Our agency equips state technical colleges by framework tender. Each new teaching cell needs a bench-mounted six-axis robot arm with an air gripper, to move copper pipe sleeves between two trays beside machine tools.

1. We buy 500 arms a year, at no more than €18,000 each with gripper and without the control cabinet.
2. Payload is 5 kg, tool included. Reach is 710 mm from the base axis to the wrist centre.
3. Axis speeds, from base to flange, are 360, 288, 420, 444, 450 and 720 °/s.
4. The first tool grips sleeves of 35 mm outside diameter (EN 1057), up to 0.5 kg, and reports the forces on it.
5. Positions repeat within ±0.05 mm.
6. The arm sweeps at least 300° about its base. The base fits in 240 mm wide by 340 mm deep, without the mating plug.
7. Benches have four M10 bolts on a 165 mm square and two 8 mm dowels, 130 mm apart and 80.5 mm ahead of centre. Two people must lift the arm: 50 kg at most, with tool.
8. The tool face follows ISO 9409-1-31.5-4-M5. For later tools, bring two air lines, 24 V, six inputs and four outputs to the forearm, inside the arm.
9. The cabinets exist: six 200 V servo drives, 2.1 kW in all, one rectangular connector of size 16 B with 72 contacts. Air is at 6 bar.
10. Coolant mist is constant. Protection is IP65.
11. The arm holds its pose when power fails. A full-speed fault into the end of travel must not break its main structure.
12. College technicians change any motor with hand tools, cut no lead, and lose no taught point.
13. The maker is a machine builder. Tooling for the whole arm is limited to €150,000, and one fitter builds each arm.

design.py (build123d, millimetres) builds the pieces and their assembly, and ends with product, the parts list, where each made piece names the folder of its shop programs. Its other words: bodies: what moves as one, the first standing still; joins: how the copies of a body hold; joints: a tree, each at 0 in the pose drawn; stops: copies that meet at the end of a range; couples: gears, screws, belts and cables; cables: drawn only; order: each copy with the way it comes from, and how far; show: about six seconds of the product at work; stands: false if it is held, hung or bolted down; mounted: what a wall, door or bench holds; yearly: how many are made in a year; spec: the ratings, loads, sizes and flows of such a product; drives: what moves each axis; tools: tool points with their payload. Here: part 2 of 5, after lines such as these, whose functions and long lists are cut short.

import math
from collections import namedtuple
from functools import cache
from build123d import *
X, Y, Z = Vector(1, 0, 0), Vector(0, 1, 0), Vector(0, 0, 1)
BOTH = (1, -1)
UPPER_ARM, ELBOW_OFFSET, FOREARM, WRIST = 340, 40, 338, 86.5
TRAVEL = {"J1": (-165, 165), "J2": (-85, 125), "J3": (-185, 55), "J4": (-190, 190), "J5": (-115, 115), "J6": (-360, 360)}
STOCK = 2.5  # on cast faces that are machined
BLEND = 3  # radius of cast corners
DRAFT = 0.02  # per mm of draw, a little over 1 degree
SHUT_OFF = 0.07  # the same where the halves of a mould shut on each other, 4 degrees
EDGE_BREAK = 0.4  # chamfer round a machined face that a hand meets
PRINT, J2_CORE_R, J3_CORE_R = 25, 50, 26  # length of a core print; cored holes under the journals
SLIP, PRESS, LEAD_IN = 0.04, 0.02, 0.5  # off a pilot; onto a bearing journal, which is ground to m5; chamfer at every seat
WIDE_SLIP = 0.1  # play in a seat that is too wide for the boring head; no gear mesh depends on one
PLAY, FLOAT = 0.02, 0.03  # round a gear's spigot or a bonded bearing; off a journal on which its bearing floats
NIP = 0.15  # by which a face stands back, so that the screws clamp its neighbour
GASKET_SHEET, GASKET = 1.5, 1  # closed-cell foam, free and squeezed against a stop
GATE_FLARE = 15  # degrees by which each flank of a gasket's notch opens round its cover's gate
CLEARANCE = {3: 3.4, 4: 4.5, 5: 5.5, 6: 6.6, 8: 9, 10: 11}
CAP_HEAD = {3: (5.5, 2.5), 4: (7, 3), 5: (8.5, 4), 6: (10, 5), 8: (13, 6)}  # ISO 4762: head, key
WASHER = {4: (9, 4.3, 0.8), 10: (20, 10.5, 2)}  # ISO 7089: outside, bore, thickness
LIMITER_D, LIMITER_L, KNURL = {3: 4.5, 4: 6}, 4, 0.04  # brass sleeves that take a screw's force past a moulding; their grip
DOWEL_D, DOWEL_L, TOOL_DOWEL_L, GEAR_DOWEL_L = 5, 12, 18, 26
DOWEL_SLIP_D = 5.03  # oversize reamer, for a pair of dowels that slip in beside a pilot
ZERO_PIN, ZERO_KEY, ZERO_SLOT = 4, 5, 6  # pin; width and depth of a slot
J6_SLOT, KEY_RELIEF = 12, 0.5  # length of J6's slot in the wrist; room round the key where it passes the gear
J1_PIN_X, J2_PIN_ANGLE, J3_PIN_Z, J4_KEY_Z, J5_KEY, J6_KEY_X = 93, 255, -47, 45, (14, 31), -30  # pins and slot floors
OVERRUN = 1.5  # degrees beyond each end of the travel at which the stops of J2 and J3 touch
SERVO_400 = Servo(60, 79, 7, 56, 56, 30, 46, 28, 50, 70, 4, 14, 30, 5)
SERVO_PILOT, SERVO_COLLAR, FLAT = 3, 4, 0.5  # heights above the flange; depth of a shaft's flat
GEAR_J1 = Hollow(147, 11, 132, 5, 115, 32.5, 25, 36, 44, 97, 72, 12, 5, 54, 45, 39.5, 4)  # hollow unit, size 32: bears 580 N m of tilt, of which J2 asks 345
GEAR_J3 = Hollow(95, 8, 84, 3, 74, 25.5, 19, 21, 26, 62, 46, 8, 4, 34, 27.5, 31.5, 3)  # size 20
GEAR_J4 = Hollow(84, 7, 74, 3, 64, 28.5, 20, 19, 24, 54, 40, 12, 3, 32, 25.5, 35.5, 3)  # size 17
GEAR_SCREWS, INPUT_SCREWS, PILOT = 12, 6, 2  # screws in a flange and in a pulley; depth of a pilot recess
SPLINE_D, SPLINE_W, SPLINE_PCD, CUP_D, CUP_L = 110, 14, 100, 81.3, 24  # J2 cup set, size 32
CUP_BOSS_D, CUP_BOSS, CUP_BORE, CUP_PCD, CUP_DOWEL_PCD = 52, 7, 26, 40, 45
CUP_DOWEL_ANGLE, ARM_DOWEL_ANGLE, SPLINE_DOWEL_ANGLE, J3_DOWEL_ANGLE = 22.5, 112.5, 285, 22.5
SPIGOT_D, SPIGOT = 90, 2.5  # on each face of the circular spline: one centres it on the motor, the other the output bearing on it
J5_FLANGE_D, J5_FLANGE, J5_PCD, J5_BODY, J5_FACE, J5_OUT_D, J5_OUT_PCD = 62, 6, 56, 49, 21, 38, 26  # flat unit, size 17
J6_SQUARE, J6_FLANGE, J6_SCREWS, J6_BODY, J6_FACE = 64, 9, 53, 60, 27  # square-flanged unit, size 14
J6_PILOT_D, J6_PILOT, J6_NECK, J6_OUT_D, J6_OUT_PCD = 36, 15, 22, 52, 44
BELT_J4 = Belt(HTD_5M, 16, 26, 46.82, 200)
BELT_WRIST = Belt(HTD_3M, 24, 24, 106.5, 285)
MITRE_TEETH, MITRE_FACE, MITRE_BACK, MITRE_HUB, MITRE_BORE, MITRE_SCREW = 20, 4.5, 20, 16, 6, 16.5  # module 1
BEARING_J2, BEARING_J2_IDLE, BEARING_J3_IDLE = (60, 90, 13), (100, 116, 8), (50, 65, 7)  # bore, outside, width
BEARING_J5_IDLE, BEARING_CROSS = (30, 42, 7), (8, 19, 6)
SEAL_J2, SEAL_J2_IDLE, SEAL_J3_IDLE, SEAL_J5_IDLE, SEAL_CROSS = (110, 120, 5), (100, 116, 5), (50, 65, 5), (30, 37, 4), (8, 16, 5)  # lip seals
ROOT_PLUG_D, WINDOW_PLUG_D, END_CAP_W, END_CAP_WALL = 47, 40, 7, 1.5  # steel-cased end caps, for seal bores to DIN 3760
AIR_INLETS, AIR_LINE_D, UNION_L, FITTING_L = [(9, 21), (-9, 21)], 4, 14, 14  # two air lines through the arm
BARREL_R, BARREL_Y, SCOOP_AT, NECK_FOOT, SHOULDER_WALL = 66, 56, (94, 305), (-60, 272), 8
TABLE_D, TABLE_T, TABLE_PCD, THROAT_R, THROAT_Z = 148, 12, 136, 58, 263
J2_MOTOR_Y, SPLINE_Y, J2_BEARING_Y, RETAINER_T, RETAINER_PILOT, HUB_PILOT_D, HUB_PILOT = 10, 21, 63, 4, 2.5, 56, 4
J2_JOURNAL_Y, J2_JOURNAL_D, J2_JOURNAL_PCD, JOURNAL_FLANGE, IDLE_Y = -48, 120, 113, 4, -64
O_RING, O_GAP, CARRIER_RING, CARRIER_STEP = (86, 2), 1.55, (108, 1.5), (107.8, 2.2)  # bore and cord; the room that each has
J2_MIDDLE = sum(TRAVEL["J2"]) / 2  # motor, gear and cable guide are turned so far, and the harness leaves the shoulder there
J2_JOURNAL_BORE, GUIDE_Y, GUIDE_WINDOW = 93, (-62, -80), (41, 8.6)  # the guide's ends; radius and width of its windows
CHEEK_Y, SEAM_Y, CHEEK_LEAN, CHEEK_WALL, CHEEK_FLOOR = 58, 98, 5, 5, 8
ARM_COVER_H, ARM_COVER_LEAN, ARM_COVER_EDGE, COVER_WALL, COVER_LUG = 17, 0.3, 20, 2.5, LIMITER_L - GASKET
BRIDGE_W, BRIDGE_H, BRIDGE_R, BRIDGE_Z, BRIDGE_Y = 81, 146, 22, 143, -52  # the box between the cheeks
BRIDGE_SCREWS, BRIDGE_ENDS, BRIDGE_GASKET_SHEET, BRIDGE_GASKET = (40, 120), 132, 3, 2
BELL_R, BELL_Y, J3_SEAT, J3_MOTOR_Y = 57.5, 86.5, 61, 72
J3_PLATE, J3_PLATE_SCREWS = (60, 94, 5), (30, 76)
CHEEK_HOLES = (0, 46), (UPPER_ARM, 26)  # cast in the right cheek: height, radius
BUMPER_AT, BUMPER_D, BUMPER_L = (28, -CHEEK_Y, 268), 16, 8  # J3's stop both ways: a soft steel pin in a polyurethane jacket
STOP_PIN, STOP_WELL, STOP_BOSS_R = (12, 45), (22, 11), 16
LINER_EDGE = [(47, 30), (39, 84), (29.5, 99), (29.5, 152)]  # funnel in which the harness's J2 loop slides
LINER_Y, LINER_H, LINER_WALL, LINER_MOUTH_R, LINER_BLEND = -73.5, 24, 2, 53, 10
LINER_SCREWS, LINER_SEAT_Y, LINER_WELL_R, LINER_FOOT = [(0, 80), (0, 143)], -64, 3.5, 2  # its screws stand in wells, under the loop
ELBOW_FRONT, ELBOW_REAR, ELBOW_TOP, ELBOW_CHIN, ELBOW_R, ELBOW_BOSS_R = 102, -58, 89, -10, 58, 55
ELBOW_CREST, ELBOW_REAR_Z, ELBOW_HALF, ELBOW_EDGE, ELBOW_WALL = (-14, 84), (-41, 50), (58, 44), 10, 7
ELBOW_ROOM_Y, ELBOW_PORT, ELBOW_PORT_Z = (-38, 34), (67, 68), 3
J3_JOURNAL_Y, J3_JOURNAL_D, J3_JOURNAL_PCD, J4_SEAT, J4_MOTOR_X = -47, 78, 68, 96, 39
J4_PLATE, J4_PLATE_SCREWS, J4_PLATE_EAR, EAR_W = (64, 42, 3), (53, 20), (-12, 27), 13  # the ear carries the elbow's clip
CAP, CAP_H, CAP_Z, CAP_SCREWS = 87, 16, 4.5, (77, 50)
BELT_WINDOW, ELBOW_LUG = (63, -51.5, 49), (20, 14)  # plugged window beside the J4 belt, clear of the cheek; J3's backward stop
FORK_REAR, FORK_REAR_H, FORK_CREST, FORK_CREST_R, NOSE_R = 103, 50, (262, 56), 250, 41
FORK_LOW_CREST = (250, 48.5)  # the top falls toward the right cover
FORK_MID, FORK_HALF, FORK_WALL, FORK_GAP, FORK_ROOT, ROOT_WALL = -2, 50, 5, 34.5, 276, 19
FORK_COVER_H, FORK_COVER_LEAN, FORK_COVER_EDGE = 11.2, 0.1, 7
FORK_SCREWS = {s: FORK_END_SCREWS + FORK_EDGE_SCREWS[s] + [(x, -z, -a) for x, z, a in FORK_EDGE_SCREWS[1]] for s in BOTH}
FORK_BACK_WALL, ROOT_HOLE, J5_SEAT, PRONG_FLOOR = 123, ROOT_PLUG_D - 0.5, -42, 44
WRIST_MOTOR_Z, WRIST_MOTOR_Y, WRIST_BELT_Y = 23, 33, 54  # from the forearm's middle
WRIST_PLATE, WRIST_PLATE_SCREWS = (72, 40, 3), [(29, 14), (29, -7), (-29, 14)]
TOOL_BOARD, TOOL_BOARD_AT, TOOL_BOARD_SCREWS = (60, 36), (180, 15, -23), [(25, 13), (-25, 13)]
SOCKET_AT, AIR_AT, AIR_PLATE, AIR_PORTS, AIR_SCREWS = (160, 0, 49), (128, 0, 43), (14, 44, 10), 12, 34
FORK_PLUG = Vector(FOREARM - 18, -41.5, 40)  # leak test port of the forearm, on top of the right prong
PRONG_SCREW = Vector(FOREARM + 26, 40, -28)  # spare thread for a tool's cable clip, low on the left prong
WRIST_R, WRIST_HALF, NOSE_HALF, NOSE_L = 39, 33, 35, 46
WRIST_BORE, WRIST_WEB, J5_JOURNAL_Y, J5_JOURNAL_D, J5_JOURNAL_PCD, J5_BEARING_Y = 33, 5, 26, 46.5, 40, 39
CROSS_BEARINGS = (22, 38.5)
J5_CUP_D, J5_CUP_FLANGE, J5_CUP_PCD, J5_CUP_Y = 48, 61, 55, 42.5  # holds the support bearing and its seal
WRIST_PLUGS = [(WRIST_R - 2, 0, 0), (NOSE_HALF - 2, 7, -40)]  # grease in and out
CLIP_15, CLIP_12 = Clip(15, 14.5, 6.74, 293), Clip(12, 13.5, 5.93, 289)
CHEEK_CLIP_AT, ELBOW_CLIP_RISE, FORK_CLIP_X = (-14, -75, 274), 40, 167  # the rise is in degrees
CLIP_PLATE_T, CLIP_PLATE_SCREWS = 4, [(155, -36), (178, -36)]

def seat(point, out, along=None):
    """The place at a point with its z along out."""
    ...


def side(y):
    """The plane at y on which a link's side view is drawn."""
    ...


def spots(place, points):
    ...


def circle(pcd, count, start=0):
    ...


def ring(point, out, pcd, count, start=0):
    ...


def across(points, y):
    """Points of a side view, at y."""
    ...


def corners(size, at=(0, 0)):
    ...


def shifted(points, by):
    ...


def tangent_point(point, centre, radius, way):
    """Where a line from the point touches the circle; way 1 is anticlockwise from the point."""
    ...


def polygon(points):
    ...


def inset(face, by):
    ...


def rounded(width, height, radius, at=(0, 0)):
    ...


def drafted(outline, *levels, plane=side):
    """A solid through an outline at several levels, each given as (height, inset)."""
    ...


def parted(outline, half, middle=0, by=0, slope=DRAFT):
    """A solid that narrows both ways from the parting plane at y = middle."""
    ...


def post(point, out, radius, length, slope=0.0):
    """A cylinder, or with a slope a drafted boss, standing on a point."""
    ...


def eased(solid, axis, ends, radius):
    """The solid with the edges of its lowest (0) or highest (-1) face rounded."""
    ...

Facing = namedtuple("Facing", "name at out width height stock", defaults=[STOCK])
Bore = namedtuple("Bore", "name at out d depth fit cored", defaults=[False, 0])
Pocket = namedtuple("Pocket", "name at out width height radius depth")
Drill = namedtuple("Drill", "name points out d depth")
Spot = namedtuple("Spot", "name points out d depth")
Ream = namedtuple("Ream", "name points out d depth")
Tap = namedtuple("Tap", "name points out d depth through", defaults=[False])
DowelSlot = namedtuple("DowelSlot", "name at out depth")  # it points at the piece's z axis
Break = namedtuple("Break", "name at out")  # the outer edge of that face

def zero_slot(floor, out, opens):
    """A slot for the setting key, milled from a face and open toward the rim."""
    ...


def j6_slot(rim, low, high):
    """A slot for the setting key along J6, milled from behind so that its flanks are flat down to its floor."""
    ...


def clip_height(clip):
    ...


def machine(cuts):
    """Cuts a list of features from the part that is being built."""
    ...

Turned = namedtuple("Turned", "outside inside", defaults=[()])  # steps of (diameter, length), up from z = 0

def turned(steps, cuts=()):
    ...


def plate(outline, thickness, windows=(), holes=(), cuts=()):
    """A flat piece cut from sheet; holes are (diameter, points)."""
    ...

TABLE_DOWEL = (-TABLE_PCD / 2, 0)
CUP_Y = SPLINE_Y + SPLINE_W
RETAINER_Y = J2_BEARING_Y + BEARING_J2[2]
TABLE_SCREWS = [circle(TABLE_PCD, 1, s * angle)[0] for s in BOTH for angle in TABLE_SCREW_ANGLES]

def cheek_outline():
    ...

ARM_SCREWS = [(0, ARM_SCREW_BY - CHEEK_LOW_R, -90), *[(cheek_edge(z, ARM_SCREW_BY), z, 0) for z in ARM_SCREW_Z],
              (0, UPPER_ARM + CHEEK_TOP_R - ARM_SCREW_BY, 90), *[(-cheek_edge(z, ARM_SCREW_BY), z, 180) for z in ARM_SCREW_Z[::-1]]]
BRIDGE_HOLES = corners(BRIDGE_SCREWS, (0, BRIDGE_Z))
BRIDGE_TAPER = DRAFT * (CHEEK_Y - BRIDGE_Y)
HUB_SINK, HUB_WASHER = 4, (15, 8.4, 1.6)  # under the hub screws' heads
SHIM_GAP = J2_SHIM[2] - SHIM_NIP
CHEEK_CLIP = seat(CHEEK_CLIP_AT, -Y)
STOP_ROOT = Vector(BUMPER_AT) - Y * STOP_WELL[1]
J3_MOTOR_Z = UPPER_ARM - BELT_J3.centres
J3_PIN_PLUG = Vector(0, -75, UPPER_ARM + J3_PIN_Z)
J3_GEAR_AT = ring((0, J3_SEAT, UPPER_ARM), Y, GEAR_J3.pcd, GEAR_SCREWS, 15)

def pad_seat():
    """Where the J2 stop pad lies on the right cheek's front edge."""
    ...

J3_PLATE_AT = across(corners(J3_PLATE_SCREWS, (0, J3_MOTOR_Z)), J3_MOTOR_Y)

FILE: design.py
UPPER_ARM_CUTS = [
    Facing("cover face", (0, SEAM_Y, UPPER_ARM / 2), Y, 130, 470),
    Bore("sprue in the J3 bore", (0, SEAM_Y, UPPER_ARM), Y, GEAR_J3.body - 4, SEAM_Y - CHEEK_Y + 1),
    Pocket("motor plate seat", (0, SEAM_Y, J3_MOTOR_Z), Y, J3_PLATE[0] + 2, J3_PLATE[1] + 6, 14, SEAM_Y - J3_MOTOR_Y),
    Pocket("motor window", (0, J3_MOTOR_Y, J3_MOTOR_Z), Y, SERVO_400.frame + 2, SERVO_400.frame + 6, 6.5, J3_MOTOR_Y - CHEEK_Y + 1),
    Tap("motor plate screws", J3_PLATE_AT, Y, 4, 9.5),
    Tap("cover screws", across(ARM_SCREWS, SEAM_Y), Y, 4, 7.5),
    Bore("hub screw seat", (0, SEAM_Y, 0), Y, CUP_PCD + HUB_WASHER[0] + 2, HUB_SINK),
    Drill("hub screws", ring((0, SEAM_Y - HUB_SINK, 0), Y, CUP_PCD, 8), Y, CLEARANCE[8], SEAM_Y - RETAINER_Y),
    Drill("way to the grease plug", [(0, SEAM_Y - HUB_SINK, 0)], Y, 12, SEAM_Y - RETAINER_Y),
    Ream("J2 zero pin", ring((0, SEAM_Y, 0), Y, SPLINE_PCD, 1, J2_PIN_ANGLE + J2_MIDDLE), Y, ZERO_PIN, SEAM_Y - BELL_Y + 1),
    Facing("bridge", (0, BRIDGE_Y, BRIDGE_Z), -Y, BRIDGE_W + 4, BRIDGE_H + 4),
    Bore("hub boss", (0, RETAINER_Y - 3, 0), -Y, 78, 3 + SHIM_GAP),
    Bore("hub pilot", (0, RETAINER_Y + SHIM_GAP, 0), -Y, HUB_PILOT_D, HUB_PILOT - SHIM_GAP, True),
    Bore("J2 seal seat", (0, CHEEK_Y, 0), -Y, SEAL_J2[1], SEAL_J2[2] + LEAD_IN, True, 2 * BELL_R),
    Bore("J3 flange seat", (0, CHEEK_Y, UPPER_ARM), -Y, GEAR_J3.flange_d + 2, J3_SEAT - CHEEK_Y, cored=GEAR_J3.body - 4),
    Bore("J3 gear seat", (0, J3_SEAT, UPPER_ARM), -Y, GEAR_J3.body, 14, True, GEAR_J3.body - 4),
    Tap("J3 gear screws", J3_GEAR_AT, -Y, 3, 9),
    Tap("bridge screws", across(BRIDGE_HOLES, BRIDGE_Y), -Y, 6, 15),
    Ream("hub dowels", ring((0, RETAINER_Y + HUB_PILOT, 0), Y, CUP_DOWEL_PCD, 2, ARM_DOWEL_ANGLE), -Y, DOWEL_SLIP_D, 8),
]
# The right cheek has no dowels: its two bearings find its place on the journals, and the bridge screws then clamp it there.
SUPPORT_CHEEK_CUTS = [
    Facing("cover face", (0, -SEAM_Y, UPPER_ARM / 2), -Y, 130, 470),
    Bore("sprue in the J2 bore", (0, -SEAM_Y, 0), -Y, 50, SEAM_Y - CHEEK_Y + 1),
    Pocket("way for the J3 motor's cables", (0, -CHEEK_Y - CHEEK_FLOOR - 1, 114), -Y, 36, 44, 10, 16),
    Tap("cover screws", across(ARM_SCREWS, -SEAM_Y), -Y, 4, 7.5),
    Spot("bridge screw seats", across(BRIDGE_HOLES, -CHEEK_Y - CHEEK_FLOOR), -Y, 12, 2),
    Facing("bridge pad", (0, BRIDGE_Y, BRIDGE_Z), Y, BRIDGE_W + 4, BRIDGE_H + 4),
    Bore("J2 bearing seat", (0, -CHEEK_Y, 0), Y, BEARING_J2_IDLE[1] + PLAY, -IDLE_Y - CHEEK_Y + BEARING_J2_IDLE[2], True, 50),
    Bore("room behind the J2 bearing", (0, IDLE_Y - BEARING_J2_IDLE[2], 0), Y, 111, 5, cored=50),
    Bore("room for the cable guide", (0, IDLE_Y - BEARING_J2_IDLE[2] - 5, 0), Y, J2_JOURNAL_BORE + 8, 5, cored=50),
    Bore("J3 bearing seat", (0, -CHEEK_Y, UPPER_ARM), Y, BEARING_J3_IDLE[1] + PLAY, -IDLE_Y - CHEEK_Y + BEARING_J3_IDLE[2], True, 50),
    Bore("J3 cable way", (0, IDLE_Y - BEARING_J3_IDLE[2], UPPER_ARM), Y, 60, 7, cored=50),
    Drill("bridge screws", across(BRIDGE_HOLES, BRIDGE_Y), Y, CLEARANCE[6], 13),
    Ream("J3 zero pin", [(0, -CHEEK_Y, UPPER_ARM + J3_PIN_Z)], Y, ZERO_PIN, 11),
    Spot("seat of the pin hole's plug", [J3_PIN_PLUG - Y * 3], -Y, 12, 3),
    Tap("pin hole's plug", [J3_PIN_PLUG], -Y, 5, 7.2),
    Bore("well of the J3 stop pin", BUMPER_AT, Y, *STOP_WELL),
    Ream("J3 stop pin", [STOP_ROOT], Y, STOP_PIN[0], STOP_PIN[1] - BUMPER_L - STOP_WELL[1]),
    Drill("way for a drift", [(BUMPER_AT[0], -SEAM_Y, BUMPER_AT[2])], -Y, CLEARANCE[6], 5),
    Pocket("clip seat", Vector(CHEEK_CLIP_AT) + (5, -3, -1), -Y, 40, 20, 4.5, 3),
    Tap("clip screw", spots(CHEEK_CLIP, [(CLIP_15.reach, 0)]), -Y, 5, 9.5),
    Spot("liner seats", across(LINER_SCREWS, -CHEEK_Y - CHEEK_FLOOR), -Y, 12, CHEEK_Y + CHEEK_FLOOR + LINER_SEAT_Y),
    Tap("liner screws", across(LINER_SCREWS, LINER_SEAT_Y), -Y, 3, 7),
]
STOP_PAD_CUTS = [Tap("stop pad", [pad_seat().position], Plane(pad_seat()).z_dir, 3, 7.5)]


def cheek(way):
    """A cast cheek on the left (1) or right (-1): a tray that opens outward, with a boss for each cover screw."""
    rim, floor = SEAM_Y + STOCK, CHEEK_Y + CHEEK_FLOOR
    lean = CHEEK_LEAN * (rim - CHEEK_Y) / (SEAM_Y - CHEEK_Y)
    inner, wall = [0 if way > 0 else -1], CHEEK_LEAN + CHEEK_WALL
    with BuildPart() as room:
        add(eased(drafted(cheek_outline(), (way * floor, wall + 1), (way * (rim + 1), wall)), Axis.Y, inner, 3))
        add([post(p, Y * way, 7, 40, 0.03) for p in across(ARM_SCREWS, way * (floor - 1))], mode=Mode.SUBTRACT)
        add(post((0, way * (floor - 1), UPPER_ARM), Y * way, 58, 8 if way > 0 else 12, 0.2), mode=Mode.SUBTRACT)  # J3 boss
        add(post((0, way * (floor - 1), 0), Y * way, 67, 40 if way > 0 else 8, 0.05), mode=Mode.SUBTRACT)  # J2 bell or boss
        if way > 0:  # pad under the J3 motor
            add(drafted(rounded(100, J3_PLATE[1] + 4, 5, (0, J3_MOTOR_Z)), (floor - 1, 0), (J3_MOTOR_Y + STOCK, 1)), mode=Mode.SUBTRACT)
        else:  # boss for the J3 stop pin, and pad under the harness's clip
            add(post((BUMPER_AT[0], 1 - floor, BUMPER_AT[2]), -Y, STOP_BOSS_R, 40, 0.03), mode=Mode.SUBTRACT)
            pad = rounded(44, 24, 4, (CHEEK_CLIP_AT[0] + 11, CHEEK_CLIP_AT[2] + 4))
            add(drafted(pad, (1 - floor, 0), (CHEEK_CLIP_AT[1] - 2, 0.5)), mode=Mode.SUBTRACT)
    with BuildPart() as tray:
        add(eased(drafted(cheek_outline(), (way * CHEEK_Y, 0), (way * rim, lean)), Axis.Y, inner, 2))
        add(room.part, mode=Mode.SUBTRACT)
    return tray.part


def bridge_outline():
    return rounded(BRIDGE_W, BRIDGE_H, BRIDGE_R, (0, BRIDGE_Z))


def bell_room():
    """The room for the J2 bearing round the hub's boss."""
    with BuildPart() as room:
        add(eased(post((0, BELL_Y, 0), -Y, BELL_R, BELL_Y - CHEEK_Y, -0.03), Axis.Y, [-1], 2))
        add(post((0, BELL_Y, 0), -Y, 38, BELL_Y - RETAINER_Y + STOCK, 0.1), mode=Mode.SUBTRACT)
        fillet(room.faces().sort_by(Axis.Y)[-1].inner_wires()[0].edges(), 3)
    return room.part


@cache
def upper_arm_casting():
    mouth = BRIDGE_Y - STOCK
    with BuildPart() as motor_room:
        add(eased(drafted(bridge_outline(), (mouth - 1, BRIDGE_TAPER + 4.5), (CHEEK_Y, 9)), Axis.Y, [-1], 3))
        add([post(p, -Y, 10.5, 120, DRAFT) for p in across(BRIDGE_HOLES, CHEEK_Y + 1)], mode=Mode.SUBTRACT)
        for s in BOTH:  # the end walls tie the screw bosses together
            add(drafted(rounded(BRIDGE_W, 20, 4, (0, BRIDGE_Z + s * BRIDGE_ENDS / 2)), (CHEEK_Y + 1, 0), (mouth - 2, 2.3)), mode=Mode.SUBTRACT)
    with BuildPart() as casting:
        add(cheek(1))
        add(drafted(bridge_outline(), (mouth, BRIDGE_TAPER), (CHEEK_Y + 1, 0)))
        fillet(casting.edges(Select.NEW), 2)
        add([motor_room.part, bell_room()], mode=Mode.SUBTRACT)
        add(post((0, CHEEK_Y - 1, UPPER_ARM), Y, GEAR_J3.body / 2 - 4, 18, -0.03), mode=Mode.SUBTRACT)
    return casting.part


def make_upper_arm():
    with BuildPart() as arm:
        add(upper_arm_casting())
        machine(UPPER_ARM_CUTS)
    return arm.part


@cache
def support_cheek_casting():
    with BuildPart() as casting:
        add(cheek(-1))
        add(drafted(bridge_outline(), (-CHEEK_Y - 1, 1), (BRIDGE_Y + STOCK, BRIDGE_TAPER + 0.5)))
        add([post((0, 1 - CHEEK_Y, z), -Y, r, 22, -0.03) for z, r in CHEEK_HOLES], mode=Mode.SUBTRACT)
    return casting.part


def bridge_land():
    """Inside the gasket, the right cheek lies on the bridge metal to metal."""
    return inset(bridge_outline(), BRIDGE_TAPER + 3.2)


def make_support_cheek():
    with BuildPart() as piece:
        add(support_cheek_casting())
        with BuildSketch(side(BRIDGE_Y)):
            add(bridge_outline())
            add(bridge_land(), mode=Mode.SUBTRACT)
        extrude(amount=BRIDGE_GASKET, dir=-Y, mode=Mode.SUBTRACT)
        machine(SUPPORT_CHEEK_CUTS + STOP_PAD_CUTS)
    return piece.part


def liner_outline(overrun=0):
    """The funnel from above; with an overrun, drawn on past both ends."""
    edge = [Vector(p) for p in LINER_EDGE]
    edge = [edge[0] + (edge[0] - edge[1]).normalized() * overrun, *edge[1:-1], edge[-1] + Y * overrun]
    with BuildSketch() as outline:
        Polygon(*edge, *[(-p.X, p.Y) for p in edge[::-1]], align=None)
        fillet(outline.vertices().filter_by_position(Axis.Y, edge[1].Y - 1, edge[-2].Y + 1), LINER_BLEND)
    return outline.face()


LINER_WELL = LINER_SEAT_Y - LIMITER_L - LINER_Y  # from the liner's underside down to the screws' heads


def liner_body():
    with BuildPart() as body:
        add(drafted(liner_outline(), (0, 0), (LINER_H, -DRAFT * LINER_H), plane=Plane.XY.offset))
        add(post((0, 0, 0), Z, LINER_MOUTH_R, LINER_H, SHUT_OFF), mode=Mode.SUBTRACT)
        for end, inward in ((LINER_EDGE[0], 1), (LINER_EDGE[-1], -1)):
            split(bisect_by=Plane((0, end[1], LINER_H), z_dir=(0, inward, SHUT_OFF)))
        add([post(p, -Z, LINER_WELL_R + LINER_WALL, LINER_WELL + LINER_FOOT, DRAFT) for p in LINER_SCREWS])
    return body.part


def make_j2_loop_liner():
    """Keeps the loop off the cheek's cast floor, walls and screws, and leads it to its tie."""
    channel = drafted(liner_outline(10), (LINER_WALL, LINER_WALL), (LINER_H + 1, LINER_WALL - DRAFT * LINER_H), plane=Plane.XY.offset)
    with BuildPart() as liner:
        add(liner_body())
        add(eased(channel, Axis.Z, [0], LINER_WALL / 2), mode=Mode.SUBTRACT)
        add([post(p, -Z, LINER_WELL_R, LINER_WELL + LINER_WALL, DRAFT) for p in shifted(LINER_SCREWS, Z * LINER_WALL)], mode=Mode.SUBTRACT)
        with Locations(*LINER_SCREWS):
            Hole((LIMITER_D[3] - KNURL) / 2)
    return liner.part


# ================================================================ covers: rim on z = 0, crown upward
Cover = namedtuple("Cover", "outline height lean edge screws size rear", defaults=[None])


def cover_body(cover, wall):
    """The outside of a cover with a scallop at each screw, or with a wall the room under it."""
    low, high = -1 if wall else 0, cover.height - wall
    radius = CAP_HEAD[cover.size][0] / 2 + 0.6 + 0.8 * wall
    with BuildPart() as body:
        add(eased(drafted(cover.outline, (low, wall + cover.lean * low), (high, wall + cover.lean * high), plane=Plane.XY.offset),
                  Axis.Z, [-1], cover.edge - wall))
        if cover.rear:
            split(bisect_by=Plane((cover.rear + wall, 0, 0), z_dir=(1, 0, -0.03)))
            if wall:  # the rear wall's inside corner
                fillet(body.faces().sort_by(Axis.X)[0].edges().sort_by(Axis.Z)[1:], wall / 2)
        floor = -2 if wall else COVER_LUG
        scallop = drafted(rounded(2 * radius + 16, 2 * radius, radius - 0.2, (8, 0)), (floor, 0), (cover.height + 1, -0.3), plane=Plane.XY.offset)
        with Locations(*[Pos(x, y) * Rot(0, 0, angle) for x, y, angle in cover.screws]):
            add(scallop, mode=Mode.SUBTRACT)
    return body.part


def cover_holes(cover):
    """Seats of the brass limiters, which stand on the casting and set the gasket's squeeze."""
    return [post((x, y, 0), Z, (LIMITER_D[cover.size] - KNURL) / 2, COVER_LUG) for x, y, _ in cover.screws]


def screw_tongues(cover, grow):
    """From each screw's head out past the rim."""
    width = CAP_HEAD[cover.size][0] + 2 * grow
    with BuildSketch() as tongues, Locations(*[Pos(x, y) * Rot(0, 0, angle) * Pos(6, 0) for x, y, angle in cover.screws]):
        SlotCenterToCenter(12, width)
    return tongues.sketch


def cover_shell(cover):
    with BuildPart() as shell:
        add(cover_body(cover, 0))
        add(cover_body(cover, COVER_WALL), mode=Mode.SUBTRACT)
        add(cover_holes(cover), mode=Mode.SUBTRACT)
    return shell.part


def gasket(outline, cover):
    """A 4.5 wide band inside an outline, which passes each screw on its inner side.
    Outside the first screw, and so outside the seal, a notch leaves room for what stands of the cover's gate."""
    (x, y, angle), half, reach = cover.screws[0], LIMITER_D[cover.size] / 2, 10
    mouth = half + reach * math.tan(math.radians(GATE_FLARE))
    notch = Pos(x, y) * Rot(0, 0, angle) * polygon([(0, -half), (reach, -mouth), (reach, mouth), (0, half)])
    with BuildSketch() as window:
        add(inset(outline, 4.5))
        add(screw_tongues(cover, 3.4), mode=Mode.SUBTRACT)
    return plate(outline, GASKET_SHEET, [window.face(), notch], [(LIMITER_D[cover.size], [p[:2] for p in cover.screws])])


def arm_cover():
    return Cover(inset(cheek_outline(), CHEEK_LEAN), ARM_COVER_H, ARM_COVER_LEAN, ARM_COVER_EDGE, ARM_SCREWS, 4)


def forearm_cover(way):
    return Cover(fork_outline(FORK_REAR - 20, way), FORK_COVER_H, FORK_COVER_LEAN, FORK_COVER_EDGE, FORK_SCREWS[way], 3, FORK_REAR)


def elbow_cap():
    return Cover(rounded(CAP, CAP, 12), CAP_H, FORK_COVER_LEAN, 9, [(x, y, 0 if x > 0 else 180) for x, y in corners(CAP_SCREWS)], 3)


def make_arm_cover():
    return cover_shell(arm_cover())


def make_left_forearm_cover():
    return cover_shell(forearm_cover(1))


def make_right_forearm_cover():
    return cover_shell(forearm_cover(-1))


def make_elbow_cap():
    return cover_shell(elbow_cap())


def make_arm_gasket():
    return gasket(arm_cover().outline, arm_cover())


def make_left_forearm_gasket():
    return gasket(fork_outline(FORK_REAR, 1), forearm_cover(1))


def make_right_forearm_gasket():
    return gasket(fork_outline(FORK_REAR, -1), forearm_cover(-1))


def make_cap_gasket():
    return gasket(elbow_cap().outline, elbow_cap())


def make_bridge_gasket():
    return plate(inset(bridge_outline(), BRIDGE_TAPER), BRIDGE_GASKET_SHEET, [bridge_land()])


# ================================================================ elbow
def on_j4(x):
    return Vector(x, 0, ELBOW_OFFSET)


J3_FACE = J3_SEAT - GEAR_J3.face
J4_MOTOR_Z = ELBOW_OFFSET - BELT_J4.centres
J4_LEDGE = J4_MOTOR_X + J4_PLATE[2]
J4_PLATE_AT = spots(seat((J4_LEDGE, 0, J4_MOTOR_Z), X), corners(J4_PLATE_SCREWS))
J4_GEAR_AT = ring(on_j4(J4_SEAT), X, GEAR_J4.pcd, GEAR_SCREWS, 15)
J3_OUTPUT_AT = ring((0, J3_FACE, 0), Y, GEAR_J3.out_pcd, GEAR_J3.out_n)
# Eight M4 at 6 kN on hardened washers (126 MPa on the casting) hold 166 N m by friction, against a peak of 96; two dowels bear 230 more.
# The pilot centres the elbow; the dowels are pressed into it on the bench, and enter radial slots of the gear.
J3_DOWELS_AT, J3_WEB = ring((0, J3_FACE, 0), -Y, GEAR_J3.out_pcd, 2, J3_DOWEL_ANGLE), 5  # the web lies under the washers
J3_JOURNAL_AT = ring((0, J3_JOURNAL_Y, 0), Y, J3_JOURNAL_PCD, 4, 45)
CAP_FACE = seat((ELBOW_REAR, 0, CAP_Z), -X)
BUMPER_BACK, BUMPER_FORWARD = ((Vector(BUMPER_AT) - Z * UPPER_ARM).rotate(Axis.Y, s * OVERRUN - end)  # as the elbow sees it at its stops
                               for end, s in zip(TRAVEL["J3"], BOTH))

ELBOW_CUTS = [
    Bore("room for the J3 flange", (0, BARREL_Y, 0), Y, GEAR_J3.flange_d + 3, 7),
    Bore("room for the J3 gear", (0, BARREL_Y - 7, 0), Y, GEAR_J3.body + 4, BARREL_Y - 7 - J3_FACE - PILOT),
    Bore("J3 output seat", (0, J3_FACE + PILOT, 0), Y, GEAR_J3.out_d, PILOT, True),
    Drill("J3 output screws", J3_OUTPUT_AT, Y, CLEARANCE[4], 9),
    Ream("J3 output dowels", J3_DOWELS_AT, Y, DOWEL_D, 9),
    Bore("journal seat", (0, -BARREL_Y, 0), -Y, J3_JOURNAL_D, BARREL_Y + J3_JOURNAL_Y, True, 2 * J3_CORE_R),
    Bore("cable way", (0, J3_JOURNAL_Y, 0), -Y, 58, 10, cored=2 * J3_CORE_R),
    Pocket("notch for the J3 bumper", BUMPER_FORWARD + Z * (BUMPER_D / 2 - 20), -Y, 28, 40, 9.5, 9),
    Bore("seat of the window's plug", Vector(BELT_WINDOW) - Y * 6, -Y, WINDOW_PLUG_D + 10, 6),
    Bore("belt window", BELT_WINDOW, -Y, WINDOW_PLUG_D, 18, True),
    Ream("J3 zero pin", [(0, -BARREL_Y, J3_PIN_Z)], -Y, ZERO_PIN, 6),
    Spot("J3 output screw seats", shifted(J3_OUTPUT_AT, Y * (ELBOW_ROOM_Y[1] - J3_FACE)), -Y, WASHER[4][0] + 1, J3_FACE - J3_WEB - ELBOW_ROOM_Y[1]),
    Tap("journal screws", J3_JOURNAL_AT, -Y, 4, 11),
    Facing("front", on_j4(ELBOW_FRONT), X, 124, 112, 4),
    Break("front", on_j4(ELBOW_FRONT), X),
    Bore("room for the J4 flange", on_j4(ELBOW_FRONT), X, GEAR_J4.flange_d + 2, ELBOW_FRONT - J4_SEAT, cored=GEAR_J4.body - 6),
    Bore("J4 gear seat", on_j4(J4_SEAT), X, GEAR_J4.body, 13, True, GEAR_J4.body - 6),
    Tap("J4 gear screws", J4_GEAR_AT, X, 3, 7),
    zero_slot(on_j4(ELBOW_FRONT) + Z * J4_KEY_Z, X, Z),
    Facing("cap face", CAP_FACE.position, -X, 100, 104, 4),
    Break("cap face", CAP_FACE.position, -X),
    Spot("motor plate seats", shifted(J4_PLATE_AT, -X * 3), -X, 12, 3),
    Tap("motor plate screws", J4_PLATE_AT, -X, 4, 13),
    Tap("cap screws", spots(CAP_FACE, corners(CAP_SCREWS)), -X, 3, 7),
]


def elbow_outline():
    front, rear = ELBOW_FRONT + 3.5, ELBOW_REAR - 3.5
    chin, heel = (front, ELBOW_CHIN + 1), (rear, ELBOW_REAR_Z[0])
    ahead, behind = tangent_point(chin, (0, 0), ELBOW_R, -1), tangent_point(heel, (0, 0), ELBOW_R, 1)
    with BuildSketch() as outline:
        with BuildLine():
            Polyline(ahead, chin, (front, ELBOW_TOP))
            FilletPolyline((front, ELBOW_TOP), ELBOW_CREST, (rear, ELBOW_REAR_Z[1]), radius=55)
            Polyline((rear, ELBOW_REAR_Z[1]), heel, behind)
            ThreePointArc(behind, (0, -ELBOW_R), ahead)
        make_face()
    return outline.face()

@cache
def elbow_skin():
    taper = (ELBOW_HALF[0] - ELBOW_HALF[1]) / (ELBOW_FRONT - ELBOW_REAR)
    with BuildPart() as skin:
        add(parted(elbow_outline(), 62))
        for s in BOTH:
            split(bisect_by=Plane((ELBOW_FRONT, s * ELBOW_HALF[0], 0), z_dir=(taper, -s, 0)))
        flanks = skin.faces().sort_by(Axis.Y)
        fillet([e for e in flanks[0].edges() + flanks[-1].edges() if ELBOW_REAR < e.center().X < ELBOW_FRONT], ELBOW_EDGE)
        for s in BOTH:
            add(eased(post((0, s * 30, 0), Y * s, ELBOW_BOSS_R + 1, BARREL_Y - 30, 0.04), Axis.Y, [-1 if s > 0 else 0], 1.5))
        lug = rounded(*ELBOW_LUG, BLEND, (BUMPER_BACK.X + (BUMPER_D + ELBOW_LUG[0]) / 2, BUMPER_BACK.Z - 2))
        add(drafted(lug, (-40, -0.4), (-BARREL_Y, 0.2)))
    return skin.part


@cache
def elbow_room():
    """The inside of the elbow."""
    with BuildPart() as room:
        add(eased(drafted(rounded(132, 160, 4, (18, 20)), (ELBOW_ROOM_Y[0], 0), (ELBOW_ROOM_Y[1], 0)), Axis.Y, [0, -1], 3))
        add(eased(drafted(rounded(26, 160, 4, (71, 20)), (-45, 0), (45, 0)), Axis.Y, [0, -1], 3))
        add(drafted(elbow_outline(), (-60, ELBOW_WALL), (60, ELBOW_WALL)), mode=Mode.INTERSECT)
        for s in BOTH:  # ribs that carry the motor plate
            extrude(seat((J4_LEDGE + 3, s * 36, J4_MOTOR_Z - 12), X) * rounded(30, 60, 4), 8, mode=Mode.SUBTRACT)
        add([post(p - X * STOCK, X, 5, 7) for p in J4_PLATE_AT], mode=Mode.SUBTRACT)
        add(post(on_j4(80), X, GEAR_J4.body / 2 - 3, ELBOW_FRONT + PRINT - 80))
        add(post((0, -BARREL_Y, 0), Y, J3_CORE_R, 25))
        extrude(seat((-40, 0, ELBOW_PORT_Z), -X) * rounded(*ELBOW_PORT, 6), -40 - ELBOW_REAR + 4)
    return room.part


def make_elbow_housing():
    with BuildPart() as elbow:
        add(elbow_skin())
        add(elbow_room(), mode=Mode.SUBTRACT)
        machine(ELBOW_CUTS)
    return elbow.part


# ================================================================ forearm
J4_FACE = J4_SEAT + GEAR_J4.face
WRIST_MOTOR_X = FOREARM - math.sqrt(BELT_WRIST.centres ** 2 - WRIST_MOTOR_Z ** 2)
J4_OUTPUT_AT = ring((J4_FACE, 0, 0), X, GEAR_J4.out_pcd, GEAR_J4.out_n)
J5_GEAR_AT = ring((FOREARM, J5_SEAT, 0), Y, J5_PCD, 8, 22.5)
AIR_HOLES = [(0, s * AIR_SCREWS / 2) for s in BOTH]
AIR_OUTLETS = [(0, s * AIR_PORTS / 2) for s in BOTH]
J5_CUP_SCREWS = circle(J5_CUP_PCD, 4, -30)  # clear of the belt
J5_CUP_AT = spots(seat((FOREARM, J5_CUP_Y, 0), Y), J5_CUP_SCREWS)
SLEEVE_J1_PCD, SLEEVE_J4_PCD = 41, 25


def wrist_motor_seat(way):
    """Flange face of the J6 motor (1, upper, shaft to the left) or the J5 motor (-1)."""
    return seat((WRIST_MOTOR_X, FORK_MID + way * WRIST_MOTOR_Y, way * WRIST_MOTOR_Z), Y * way)


WRIST_PLATE_HOLES = [(x, -z) for x, z in WRIST_PLATE_SCREWS]


def fork_side_cuts(way):
    rim, out = FORK_MID + way * FORK_HALF, Y * way
    return [
        Facing("cover face", (240, rim, 0), out, 290, 118),
        Pocket("motor plate seat", (WRIST_MOTOR_X - 1, rim, way * WRIST_MOTOR_Z), out, WRIST_PLATE[0] + 5, WRIST_PLATE[1] + 1, 4.5, FORK_HALF - WRIST_MOTOR_Y),
        Pocket("seat of the J4 output screws", (FORK_BACK_WALL + 10, rim, 0), out, 20, 70, 9.5, FORK_HALF + 0.5),
        Tap("motor plate screws", spots(wrist_motor_seat(way), WRIST_PLATE_HOLES), out, 3, 8),
        Tap("cover screws", across(FORK_SCREWS[way], rim), out, 3, 7),
    ]


TOOL_BOARD_SEAT = seat(TOOL_BOARD_AT, Y)
CLIP_PLATE_Y = -clip_height(CLIP_12)
CLIP_PLATE_AT = across(CLIP_PLATE_SCREWS, CLIP_PLATE_Y)
FOREARM_CUTS = [
    *fork_side_cuts(1),
    Spot("board seats", shifted(spots(TOOL_BOARD_SEAT, TOOL_BOARD_SCREWS), Y * 3), Y, 18, 3),
    Tap("board screws", spots(TOOL_BOARD_SEAT, TOOL_BOARD_SCREWS), Y, 3, 8),
    Bore("seat of the bearing cup's flange", (FOREARM, FORK_MID + FORK_HALF, 0), Y, J5_CUP_FLANGE + 1, FORK_MID + FORK_HALF - J5_CUP_Y),
    Tap("bearing cup screws", J5_CUP_AT, Y, 3, 9.5),
    *fork_side_cuts(-1),
    Spot("clip plate seats", shifted(CLIP_PLATE_AT, -Y * 4), -Y, 18, 4),
    Tap("clip plate screws", CLIP_PLATE_AT, -Y, 3, 7),
    Bore("J5 flange seat", (FOREARM, FORK_MID - FORK_HALF, 0), -Y, J5_FLANGE_D + 1, J5_SEAT - FORK_MID + FORK_HALF),
    Bore("J5 gear seat", (FOREARM, J5_SEAT, 0), -Y, J5_BODY, -J5_SEAT - FORK_GAP + 1, True),
    Bore("J5 bearing seat", (FOREARM, FORK_GAP - 1, 0), -Y, J5_CUP_D, PRONG_FLOOR - FORK_GAP + 2, True, J5_CUP_D - 0.4),
    Tap("J5 gear screws", J5_GEAR_AT, -Y, 3, 9),
    Facing("rear", (FORK_REAR, FORK_MID, 0), -X, 110, 110, 4),
    *[Break("cover face", Y * (FORK_MID + s * FORK_HALF), Y * s) for s in BOTH],
    Break("rear", X * FORK_REAR, -X),
    Bore("room for the J4 flange", (FORK_REAR, 0, 0), -X, GEAR_J4.flange_d + 2, 4),
    Bore("room for the J4 gear", (FORK_REAR + 4, 0, 0), -X, GEAR_J4.body + 3, J4_FACE - PILOT - FORK_REAR - 4),
    Bore("J4 output seat", (J4_FACE - PILOT, 0, 0), -X, GEAR_J4.out_d, PILOT, True),
    Drill("cable way", [(J4_FACE, 0, 0)], -X, GEAR_J4.bore - 0.5, 8),
    Drill("J4 output screws", J4_OUTPUT_AT, -X, CLEARANCE[3], 8),
    Tap("sleeve screws", ring((J4_FACE, 0, 0), X, SLEEVE_J4_PCD, 2), -X, 3, 8.5),
    zero_slot((FORK_REAR, 0, J4_KEY_Z), -X, Z),
    Spot("tool socket seat", shifted([SOCKET_AT], Z * 5), Z, 34, 5),
    Tap("tool socket", [SOCKET_AT], Z, 16, 12),
    Pocket("air plate seat", Vector(AIR_AT) + Z * (AIR_PLATE[2] + 1), Z, AIR_PLATE[0] + 1, AIR_PLATE[1] + 1, 4.5, AIR_PLATE[2] + 1),
    Tap("air plate screws", spots(Pos(AIR_AT), AIR_HOLES), Z, 3, 9),
    Drill("ways for the air fittings", spots(Pos(AIR_AT), AIR_OUTLETS), Z, 9, FITTING_L + 1),
    Spot("plug seat", [FORK_PLUG + Z * 5], Z, 9, 5),
    Tap("plug", [FORK_PLUG], Z, 4, 7.5),
    Drill("way from the plug", [FORK_PLUG], Z, 3.3, 17),
    Pocket("zero slot", (FOREARM + J5_KEY[0], FORK_GAP, NOSE_R), Z, ZERO_KEY, 2 * ZERO_SLOT, 2.1, NOSE_R - J5_KEY[1]),
    Spot("driver hole in the fork's root", [(FORK_ROOT, 0, 0)], X, ROOT_HOLE, ROOT_WALL + 1),
    Bore("seat of the root's plug", (FORK_ROOT + 1, 0, 0), X, ROOT_PLUG_D, ROOT_WALL + 2, True, ROOT_HOLE),  # its mouth is broken by hand
    Spot("prong screw seat", [PRONG_SCREW + X * 8], X, 8, 8),
    Tap("prong screw", [PRONG_SCREW], X, 4, 7.2),
]


def fork_edge(rear, crest):
    rise = (crest[1] - FORK_REAR_H) / (crest[0] - FORK_REAR)
    return [Vector(rear, FORK_REAR_H + rise * (rear - FORK_REAR)), Vector(crest), tangent_point(crest, (FOREARM, 0), NOSE_R, -1)]


def fork_outline(rear, way):
    """The forearm from the side, at the seam of its left (1) or right (-1) cover."""
    top = fork_edge(rear, FORK_CREST if way > 0 else FORK_LOW_CREST)
    bottom = [Vector(p.X, -p.Y) for p in fork_edge(rear, FORK_CREST)]
    with BuildSketch() as outline:
        with BuildLine():
            FilletPolyline(*top, radius=FORK_CREST_R)
            ThreePointArc(top[-1], (FOREARM + NOSE_R, 0), bottom[-1])
            FilletPolyline(*bottom[::-1], radius=FORK_CREST_R)
            Line(bottom[0], top[0])
        make_face()
    return outline.face()


def fork_body(rear, half, by, slope):
    """From the right seam over the parting plane to the left seam."""
    sections = [(-1, -half, by + slope * half), (1, 0, by), (1, half, by + slope * half)]
    return Solid.make_loft([side(FORK_MID + y) * inset(fork_outline(rear, way), less).outer_wire() for way, y, less in sections], ruled=True)


def fork_gap_outline():
    """The room between the prongs. Its bevels let the wrist fold back; the flat root stands well clear of the barrel"""
    root = [(FORK_ROOT - 20, 75), (FORK_ROOT, 45)]
    return polygon([*root, *[(x, -z) for x, z in root[::-1]], (405, -75), (405, 75)])


def fork_gap():
    return drafted(fork_gap_outline(), (-FORK_GAP, 0), (FORK_GAP, 0))


@cache
def forearm_casting():
    half, root = FORK_HALF + STOCK, FORK_ROOT - ROOT_WALL
    with BuildPart() as room:  # open to both sides
        for s in BOTH:
            add(drafted(fork_outline(FORK_BACK_WALL - FORK_WALL + 2, s), (FORK_MID, FORK_WALL + 1), (FORK_MID + s * (half + 1), FORK_WALL - 0.1)))
        add(parted(rounded(160, 140, 3, (root + 80, 0)), PRONG_FLOOR), mode=Mode.SUBTRACT)  # root wall and prong floors
        add(parted(rounded(70, 24, 4, (145, 54)), half + 2, FORK_MID), mode=Mode.SUBTRACT)  # pad under socket and air plate
        add(parted(rounded(32, 30, 4, (124, 50.5)), half + 2, FORK_MID), mode=Mode.SUBTRACT)
        add(drafted(rounded(14, 20, 4, (FORK_PLUG.X, FORK_PLUG.Z)), (1 - PRONG_FLOOR, 0), (FORK_PLUG.Y - 6.5, 0.2)), mode=Mode.SUBTRACT)  # boss round the plug
        for s in BOTH:
            add([post(p, Y * s, 6, half + 2, DRAFT) for p in across(FORK_SCREWS[s], FORK_MID)], mode=Mode.SUBTRACT)
        rib_x = WRIST_MOTOR_X + WRIST_PLATE_SCREWS[2][0]
        board_y, motor_y = TOOL_BOARD_AT[1] + STOCK, WRIST_MOTOR_Y + STOCK
        ribs = [(rib_x, 1, FORK_MID - 10, FORK_MID + motor_y), (rib_x, -1, FORK_MID - motor_y, board_y),
                (TOOL_BOARD_AT[0] + TOOL_BOARD_SCREWS[1][0], -1, FORK_MID - 10, board_y), (CLIP_PLATE_SCREWS[1][0], -1, FORK_MID - 10, FORK_MID + 6)]
        for x, s, low, high in ribs:
            add(drafted(rounded(12, 30, 5, (x, s * 46)), (low, 0.7), (FORK_MID, 0), (high, 0.7)), mode=Mode.SUBTRACT)
    with BuildPart() as casting:
        add(fork_body(FORK_REAR - STOCK, half, -DRAFT * FORK_HALF, DRAFT))
        add(room.part, mode=Mode.SUBTRACT)
    return casting.part


def make_forearm():
    with BuildPart() as fork:
        add(forearm_casting())
        add(fork_gap(), mode=Mode.SUBTRACT)
        machine(FOREARM_CUTS)
    return fork.part


AIR_PLATE_CUTS = [
    Drill("screws", shifted(AIR_HOLES, Z * AIR_PLATE[2]), Z, CLEARANCE[3], AIR_PLATE[2] + 0.5),
    Tap("air ports", shifted(AIR_OUTLETS, Z * AIR_PLATE[2]), Z, 5, AIR_PLATE[2] + 2),  # the lines end underneath; plugged until a tool takes them
]


def make_air_plate():
    return plate(rounded(*AIR_PLATE[:2], 4), AIR_PLATE[2], cuts=AIR_PLATE_CUTS)


CLIP_PLATE_CUTS = [Tap("clip screw", [Vector(FORK_CLIP_X, CLIP_12.reach, CLIP_PLATE_T)], Z, 5, CLIP_PLATE_T + 2)]


def make_clip_plate():
    """Holds the forearm's clip on the J4 axis. It goes in after the J4 sleeve and screws, which pass there."""
    (rear, low), (front, _), top, edge = *CLIP_PLATE_SCREWS, CLIP_12.reach + 7, 6
    with BuildSketch() as outline:
        Polygon((rear - edge - 1, low - edge), (front + edge + 1, low - edge), (FORK_CLIP_X + edge, top), (FORK_CLIP_X - edge, top), align=None)
        fillet(outline.vertices(), 4)
        with Locations(FORK_SCREWS[-1][-1][:2]):  # clears the boss of a cover screw
            Circle(8, mode=Mode.SUBTRACT)
    return plate(outline.face(), CLIP_PLATE_T, holes=[(CLEARANCE[3], CLIP_PLATE_SCREWS)], cuts=CLIP_PLATE_CUTS)


# ================================================================ wrist
J5_FACE_Y = J5_SEAT + J5_FACE
J5_OUTPUT_AT = ring((0, J5_FACE_Y, 0), Y, J5_OUT_PCD, 6)
J5_JOURNAL_AT = ring((0, J5_JOURNAL_Y, 0), Y, J5_JOURNAL_PCD, 4, 45)
J6_GEAR_AT = spots(Pos(0, 0, -NOSE_L), corners((J6_SCREWS, J6_SCREWS)))

WRIST_CUTS = [
    *[Break("side", Y * s * WRIST_HALF, Y * s) for s in BOTH],
    Bore("room for the journal's flange", (0, WRIST_HALF, 0), Y, J5_JOURNAL_D + 1.5, WRIST_HALF - J5_JOURNAL_Y),
    Bore("mitre room", (0, J5_JOURNAL_Y, 0), Y, WRIST_BORE, J5_JOURNAL_Y - J5_FACE_Y - WRIST_WEB, True),
    Tap("journal screws", J5_JOURNAL_AT, Y, 3, 7),
    zero_slot((J5_KEY[0], WRIST_HALF, J5_KEY[1]), Y, Z),
    Bore("room for the J5 gear", (0, -WRIST_HALF, 0), -Y, J5_BODY + 3, WRIST_HALF + J5_FACE_Y - PILOT),
    Bore("J5 output seat", (0, J5_FACE_Y - PILOT, 0), -Y, J5_OUT_D, PILOT, True),
    Drill("J5 output screws", J5_OUTPUT_AT, -Y, CLEARANCE[3], WRIST_WEB + 1),
    Bore("J6 gear seat", (0, 0, -NOSE_L), -Z, J6_PILOT_D, J6_PILOT + 1, True),
    Pocket("grease way past the J6 pilot", (J6_PILOT_D / 2 - 3, WRIST_PLUGS[1][1], -NOSE_L), -Z, 12, 9, 3.5, J6_PILOT + 3),
    Spot("way for the mitre gear", [(0, 0, J6_PILOT + 1 - NOSE_L)], -Z, J6_NECK + 2, 20),
    Tap("J6 gear screws", J6_GEAR_AT, -Z, 4, 8.5),
    j6_slot(NOSE_HALF, -NOSE_L - ZERO_KEY, J6_SLOT - NOSE_L),
    Spot("grease plug seats", shifted(WRIST_PLUGS, X * 2.5), X, 9, 2.5),
    Tap("grease plugs", WRIST_PLUGS, X, 4, 8),
    Drill("grease ways", WRIST_PLUGS, X, 3.3, 22),
]


def wrist_outline():
    with BuildSketch() as outline:
        Circle(WRIST_R)
        Rectangle(2 * NOSE_HALF, NOSE_L, align=(Align.CENTER, Align.MAX))
        fillet(outline.vertices().filter_by_position(Axis.Y, 1 - NOSE_L, -1), 12)
        chamfer(outline.vertices().group_by(Axis.Y)[0], EDGE_BREAK)
    return outline.face()


def make_wrist_housing():
    with BuildPart() as housing:
        extrude(side(0) * wrist_outline(), WRIST_HALF, both=True)
        machine(WRIST_CUTS)
    return housing.part


# ================================================================ turned pieces of the joints
TURNTABLE = Turned([(TABLE_D - WIDE_SLIP, TABLE_T)], [(GEAR_J1.out_d, PILOT), (GEAR_J1.bore - 1.5, TABLE_T - PILOT)])
TURNTABLE_CUTS = [
    Drill("J1 output screws", ring(Z * TABLE_T, Z, GEAR_J1.out_pcd, GEAR_J1.out_n), Z, CLEARANCE[GEAR_J1.out_screw], TABLE_T - 1),
    Tap("shoulder screws", shifted(TABLE_SCREWS, Z * TABLE_T), Z, 6, TABLE_T + 2, through=True),
    Tap("sleeve screws", ring(Z * TABLE_T, Z, SLEEVE_J1_PCD, 2), Z, 3, TABLE_T - 1),
    Ream("dowel", [(*TABLE_DOWEL, TABLE_T)], Z, DOWEL_D, DOWEL_L / 2),
]
CARRIER_L = RETAINER_Y - RETAINER_PILOT - CUP_Y - NIP
CARRIER_MOUTH = SPIGOT + O_GAP
BEARING_CARRIER = Turned([CARRIER_STEP, (SPLINE_D - SLIP, CARRIER_L - CARRIER_STEP[1])],
                         [(SPIGOT_D, CARRIER_MOUTH), (84, J2_BEARING_Y - CUP_Y - CARRIER_MOUTH), (BEARING_J2[1], BEARING_J2[2] - RETAINER_PILOT - NIP)])
SPLINE_DOWEL = circle(SPLINE_PCD, 1, SPLINE_DOWEL_ANGLE)[0]
BEARING_CARRIER_CUTS = [
    Drill("gear screws", ring((0, 0, 0), Z, SPLINE_PCD, GEAR_SCREWS), -Z, CLEARANCE[5], CARRIER_L + 0.5),
    Ream("dowels of gear and retainer", [(*SPLINE_DOWEL, 0)], -Z, DOWEL_D, CARRIER_L + 0.5),
    DowelSlot("gear dowel", Vector(SPLINE_DOWEL), -Z, (GEAR_DOWEL_L - SPLINE_W) / 2 + 1),
    DowelSlot("retainer dowel", Vector(*SPLINE_DOWEL, CARRIER_L), Z, DOWEL_L / 2 + 1),
]
# The retainer has J2's zero hole. It is centred on the bearing's outer ring, and clocked to the shoulder by two dowels in the slotted ends of one bore of the carrier.
RETAINER_L = RETAINER_PILOT + RETAINER_T
BEARING_RETAINER = Turned([(SPLINE_D - 0.4, RETAINER_L)], [(BEARING_J2[1], RETAINER_PILOT), (82, RETAINER_T)])
BEARING_RETAINER_CUTS = [
    Drill("gear screws", ring((0, 0, 0), Z, SPLINE_PCD, GEAR_SCREWS), -Z, CLEARANCE[5], RETAINER_L + 0.5),
    Ream("J2 zero pin", ring((0, 0, 0), Z, SPLINE_PCD, 1, J2_PIN_ANGLE), -Z, ZERO_PIN, RETAINER_L + 0.5),
    Ream("dowel", [(*SPLINE_DOWEL, 0)], -Z, DOWEL_D, RETAINER_L + 0.5),
]
HUB_SPIGOT, HUB_DOWEL = 4, 5  # length of the spigot; depth of the dowels that clock flexspline and arm
HUB_Y = CUP_Y + CUP_L - HUB_SPIGOT
J2_HUB = Turned([(CUP_BORE - PLAY, HUB_SPIGOT), (68, J2_BEARING_Y - CUP_Y - CUP_L), (BEARING_J2[0] + PRESS, BEARING_J2[2]), (HUB_PILOT_D - SLIP, HUB_PILOT)])
HUB_TOP = Z * (RETAINER_Y + HUB_PILOT - HUB_Y)
J2_HUB_CUTS = [  # eight M8 from each end at 22 kN hold 530 N m by friction, against a peak of 333
    Tap("flexspline and arm screws", ring(HUB_TOP, Z, CUP_PCD, 8), Z, 8, HUB_TOP.Z - HUB_SPIGOT + 2.5, through=True),
    Tap("grease plug", [HUB_TOP], Z, 5, 7.5),
    Drill("grease way", [HUB_TOP], Z, 4.2, HUB_TOP.Z + 0.5),
    Ream("flexspline dowels", ring(Z * HUB_SPIGOT, Z, CUP_DOWEL_PCD, 2, CUP_DOWEL_ANGLE), -Z, DOWEL_D, HUB_DOWEL),
    Ream("arm dowels", ring(HUB_TOP, Z, CUP_DOWEL_PCD, 2, ARM_DOWEL_ANGLE), Z, DOWEL_D, HUB_DOWEL),
]


def journal(flange_d, floor, bearing, bore):
    """A hollow stub axle: flange, collar, and the seat from which seal and bearing slide off with the cheek."""
    steps = [(flange_d, JOURNAL_FLANGE), (bearing[0] + 4, 3), (bearing[0] - FLOAT, floor - IDLE_Y - JOURNAL_FLANGE - 3 + bearing[2])]
    return Turned(steps, [(bore, sum(length for _, length in steps))])


def flange_holes(pcd, count, start, screw, z=0, depth=JOURNAL_FLANGE):
    return [Drill("screws", ring(Z * z, Z, pcd, count, start), -Z, CLEARANCE[screw], depth + 0.5)]


def sleeve(outside, bore, pcd, length):
    return Turned([(pcd + 8, SLEEVE_FLANGE), (outside, length)], [(bore, SLEEVE_FLANGE + length)])


SLEEVE_FLANGE = 3
J2_JOURNAL, J2_JOURNAL_CUTS = journal(J2_JOURNAL_D - WIDE_SLIP, J2_JOURNAL_Y, BEARING_J2_IDLE, J2_JOURNAL_BORE), flange_holes(J2_JOURNAL_PCD, 6, 0, 3)
J3_JOURNAL, J3_JOURNAL_CUTS = journal(J3_JOURNAL_D - SLIP, J3_JOURNAL_Y, BEARING_J3_IDLE, 42), flange_holes(J3_JOURNAL_PCD, 4, 45, 4)
J1_SLEEVE, J1_SLEEVE_CUTS = sleeve(GEAR_J1.bore - 2, 30, SLEEVE_J1_PCD, 88), flange_holes(SLEEVE_J1_PCD, 2, 0, 3, depth=SLEEVE_FLANGE)
J4_SLEEVE, J4_SLEEVE_CUTS = sleeve(GEAR_J4.bore - 1, 15, SLEEVE_J4_PCD, 75), flange_holes(SLEEVE_J4_PCD, 2, 0, 3, depth=SLEEVE_FLANGE)
CROSS_SPAN = CROSS_BEARINGS[1] + BEARING_CROSS[2] - CROSS_BEARINGS[0]
J5_CUP_END = J5_BEARING_Y + BEARING_J5_IDLE[2]
J5_BEARING_CUP = Turned([(J5_CUP_D - SLIP, J5_CUP_Y - FORK_GAP), (J5_CUP_FLANGE, J5_CUP_END - J5_CUP_Y)],
                        [(SEAL_J5_IDLE[1], J5_BEARING_Y - FORK_GAP), (BEARING_J5_IDLE[1] + PLAY, BEARING_J5_IDLE[2])])
J5_BEARING_CUP_CUTS = [
    Drill("screws", shifted(J5_CUP_SCREWS, Z * (J5_CUP_END - FORK_GAP)), Z, CLEARANCE[3], J5_CUP_END - J5_CUP_Y + 0.5),
    Tap("jacking screws", ring(Z * (J5_CUP_END - FORK_GAP), Z, J5_CUP_PCD, 2, 105), Z, 3, J5_CUP_END - J5_CUP_Y + 1, through=True),
]
J5_JOURNAL = Turned([(WRIST_BORE - SLIP, J5_JOURNAL_Y - CROSS_BEARINGS[0]), (J5_JOURNAL_D, JOURNAL_FLANGE),
                     (33, WRIST_HALF - J5_JOURNAL_Y - JOURNAL_FLANGE), (BEARING_J5_IDLE[0] - FLOAT, J5_CUP_END - WRIST_HALF)],
                    [(BEARING_CROSS[1] + PLAY, CROSS_SPAN), (16.5, 1.5)])
J5_JOURNAL_CUTS = flange_holes(J5_JOURNAL_PCD, 4, 45, 3, J5_JOURNAL_Y - CROSS_BEARINGS[0])
BEARING_SPACER = Turned([(BEARING_CROSS[1] - 0.1, CROSS_SPAN - 2 * BEARING_CROSS[2])], [(16, CROSS_SPAN - 2 * BEARING_CROSS[2])])
SHAFT_TIP = 7  # from the apex of the mitre gears
CROSS_SHAFT = Turned([(MITRE_BORE - 0.01, MITRE_BACK - SHAFT_TIP), (10.5, CROSS_BEARINGS[0] - MITRE_BACK), (BEARING_CROSS[0] + 0.4 * PRESS, 35)])
CROSS_SHAFT_CUTS = [Pocket("flat for a set screw", (d / 2 + 1, 0, y - SHAFT_TIP), X, 14, 5, 2.2, 1 + FLAT)
                    for d, y in ((MITRE_BORE, MITRE_SCREW), (BEARING_CROSS[0], FORK_MID + WRIST_BELT_Y))]


def make_turntable():
    return turned(TURNTABLE, TURNTABLE_CUTS)


def make_bearing_carrier():
    return turned(BEARING_CARRIER, BEARING_CARRIER_CUTS)


def make_bearing_retainer():
    return turned(BEARING_RETAINER, BEARING_RETAINER_CUTS)


def make_j2_hub():
    return turned(J2_HUB, J2_HUB_CUTS)


def make_j2_journal():
    return turned(J2_JOURNAL, J2_JOURNAL_CUTS)


def make_j3_journal():
    return turned(J3_JOURNAL, J3_JOURNAL_CUTS)


def make_j5_journal():
    return turned(J5_JOURNAL, J5_JOURNAL_CUTS)


def make_j5_bearing_cup():
    return turned(J5_BEARING_CUP, J5_BEARING_CUP_CUTS)


GUIDE_L, GUIDE_SPIGOT = GUIDE_Y[0] - GUIDE_Y[1], GUIDE_Y[0] - IDLE_Y + BEARING_J2_IDLE[2]


def guide_body():
    with BuildPart() as body:
        add(post(Z * GUIDE_SPIGOT, -Z, (J2_JOURNAL_BORE - WIDE_SLIP) / 2, GUIDE_SPIGOT, DRAFT / 2))
        add(post(Z * GUIDE_SPIGOT, Z, J2_JOURNAL_BORE / 2 + 1.5, GUIDE_L - GUIDE_SPIGOT, DRAFT))
    return body.part
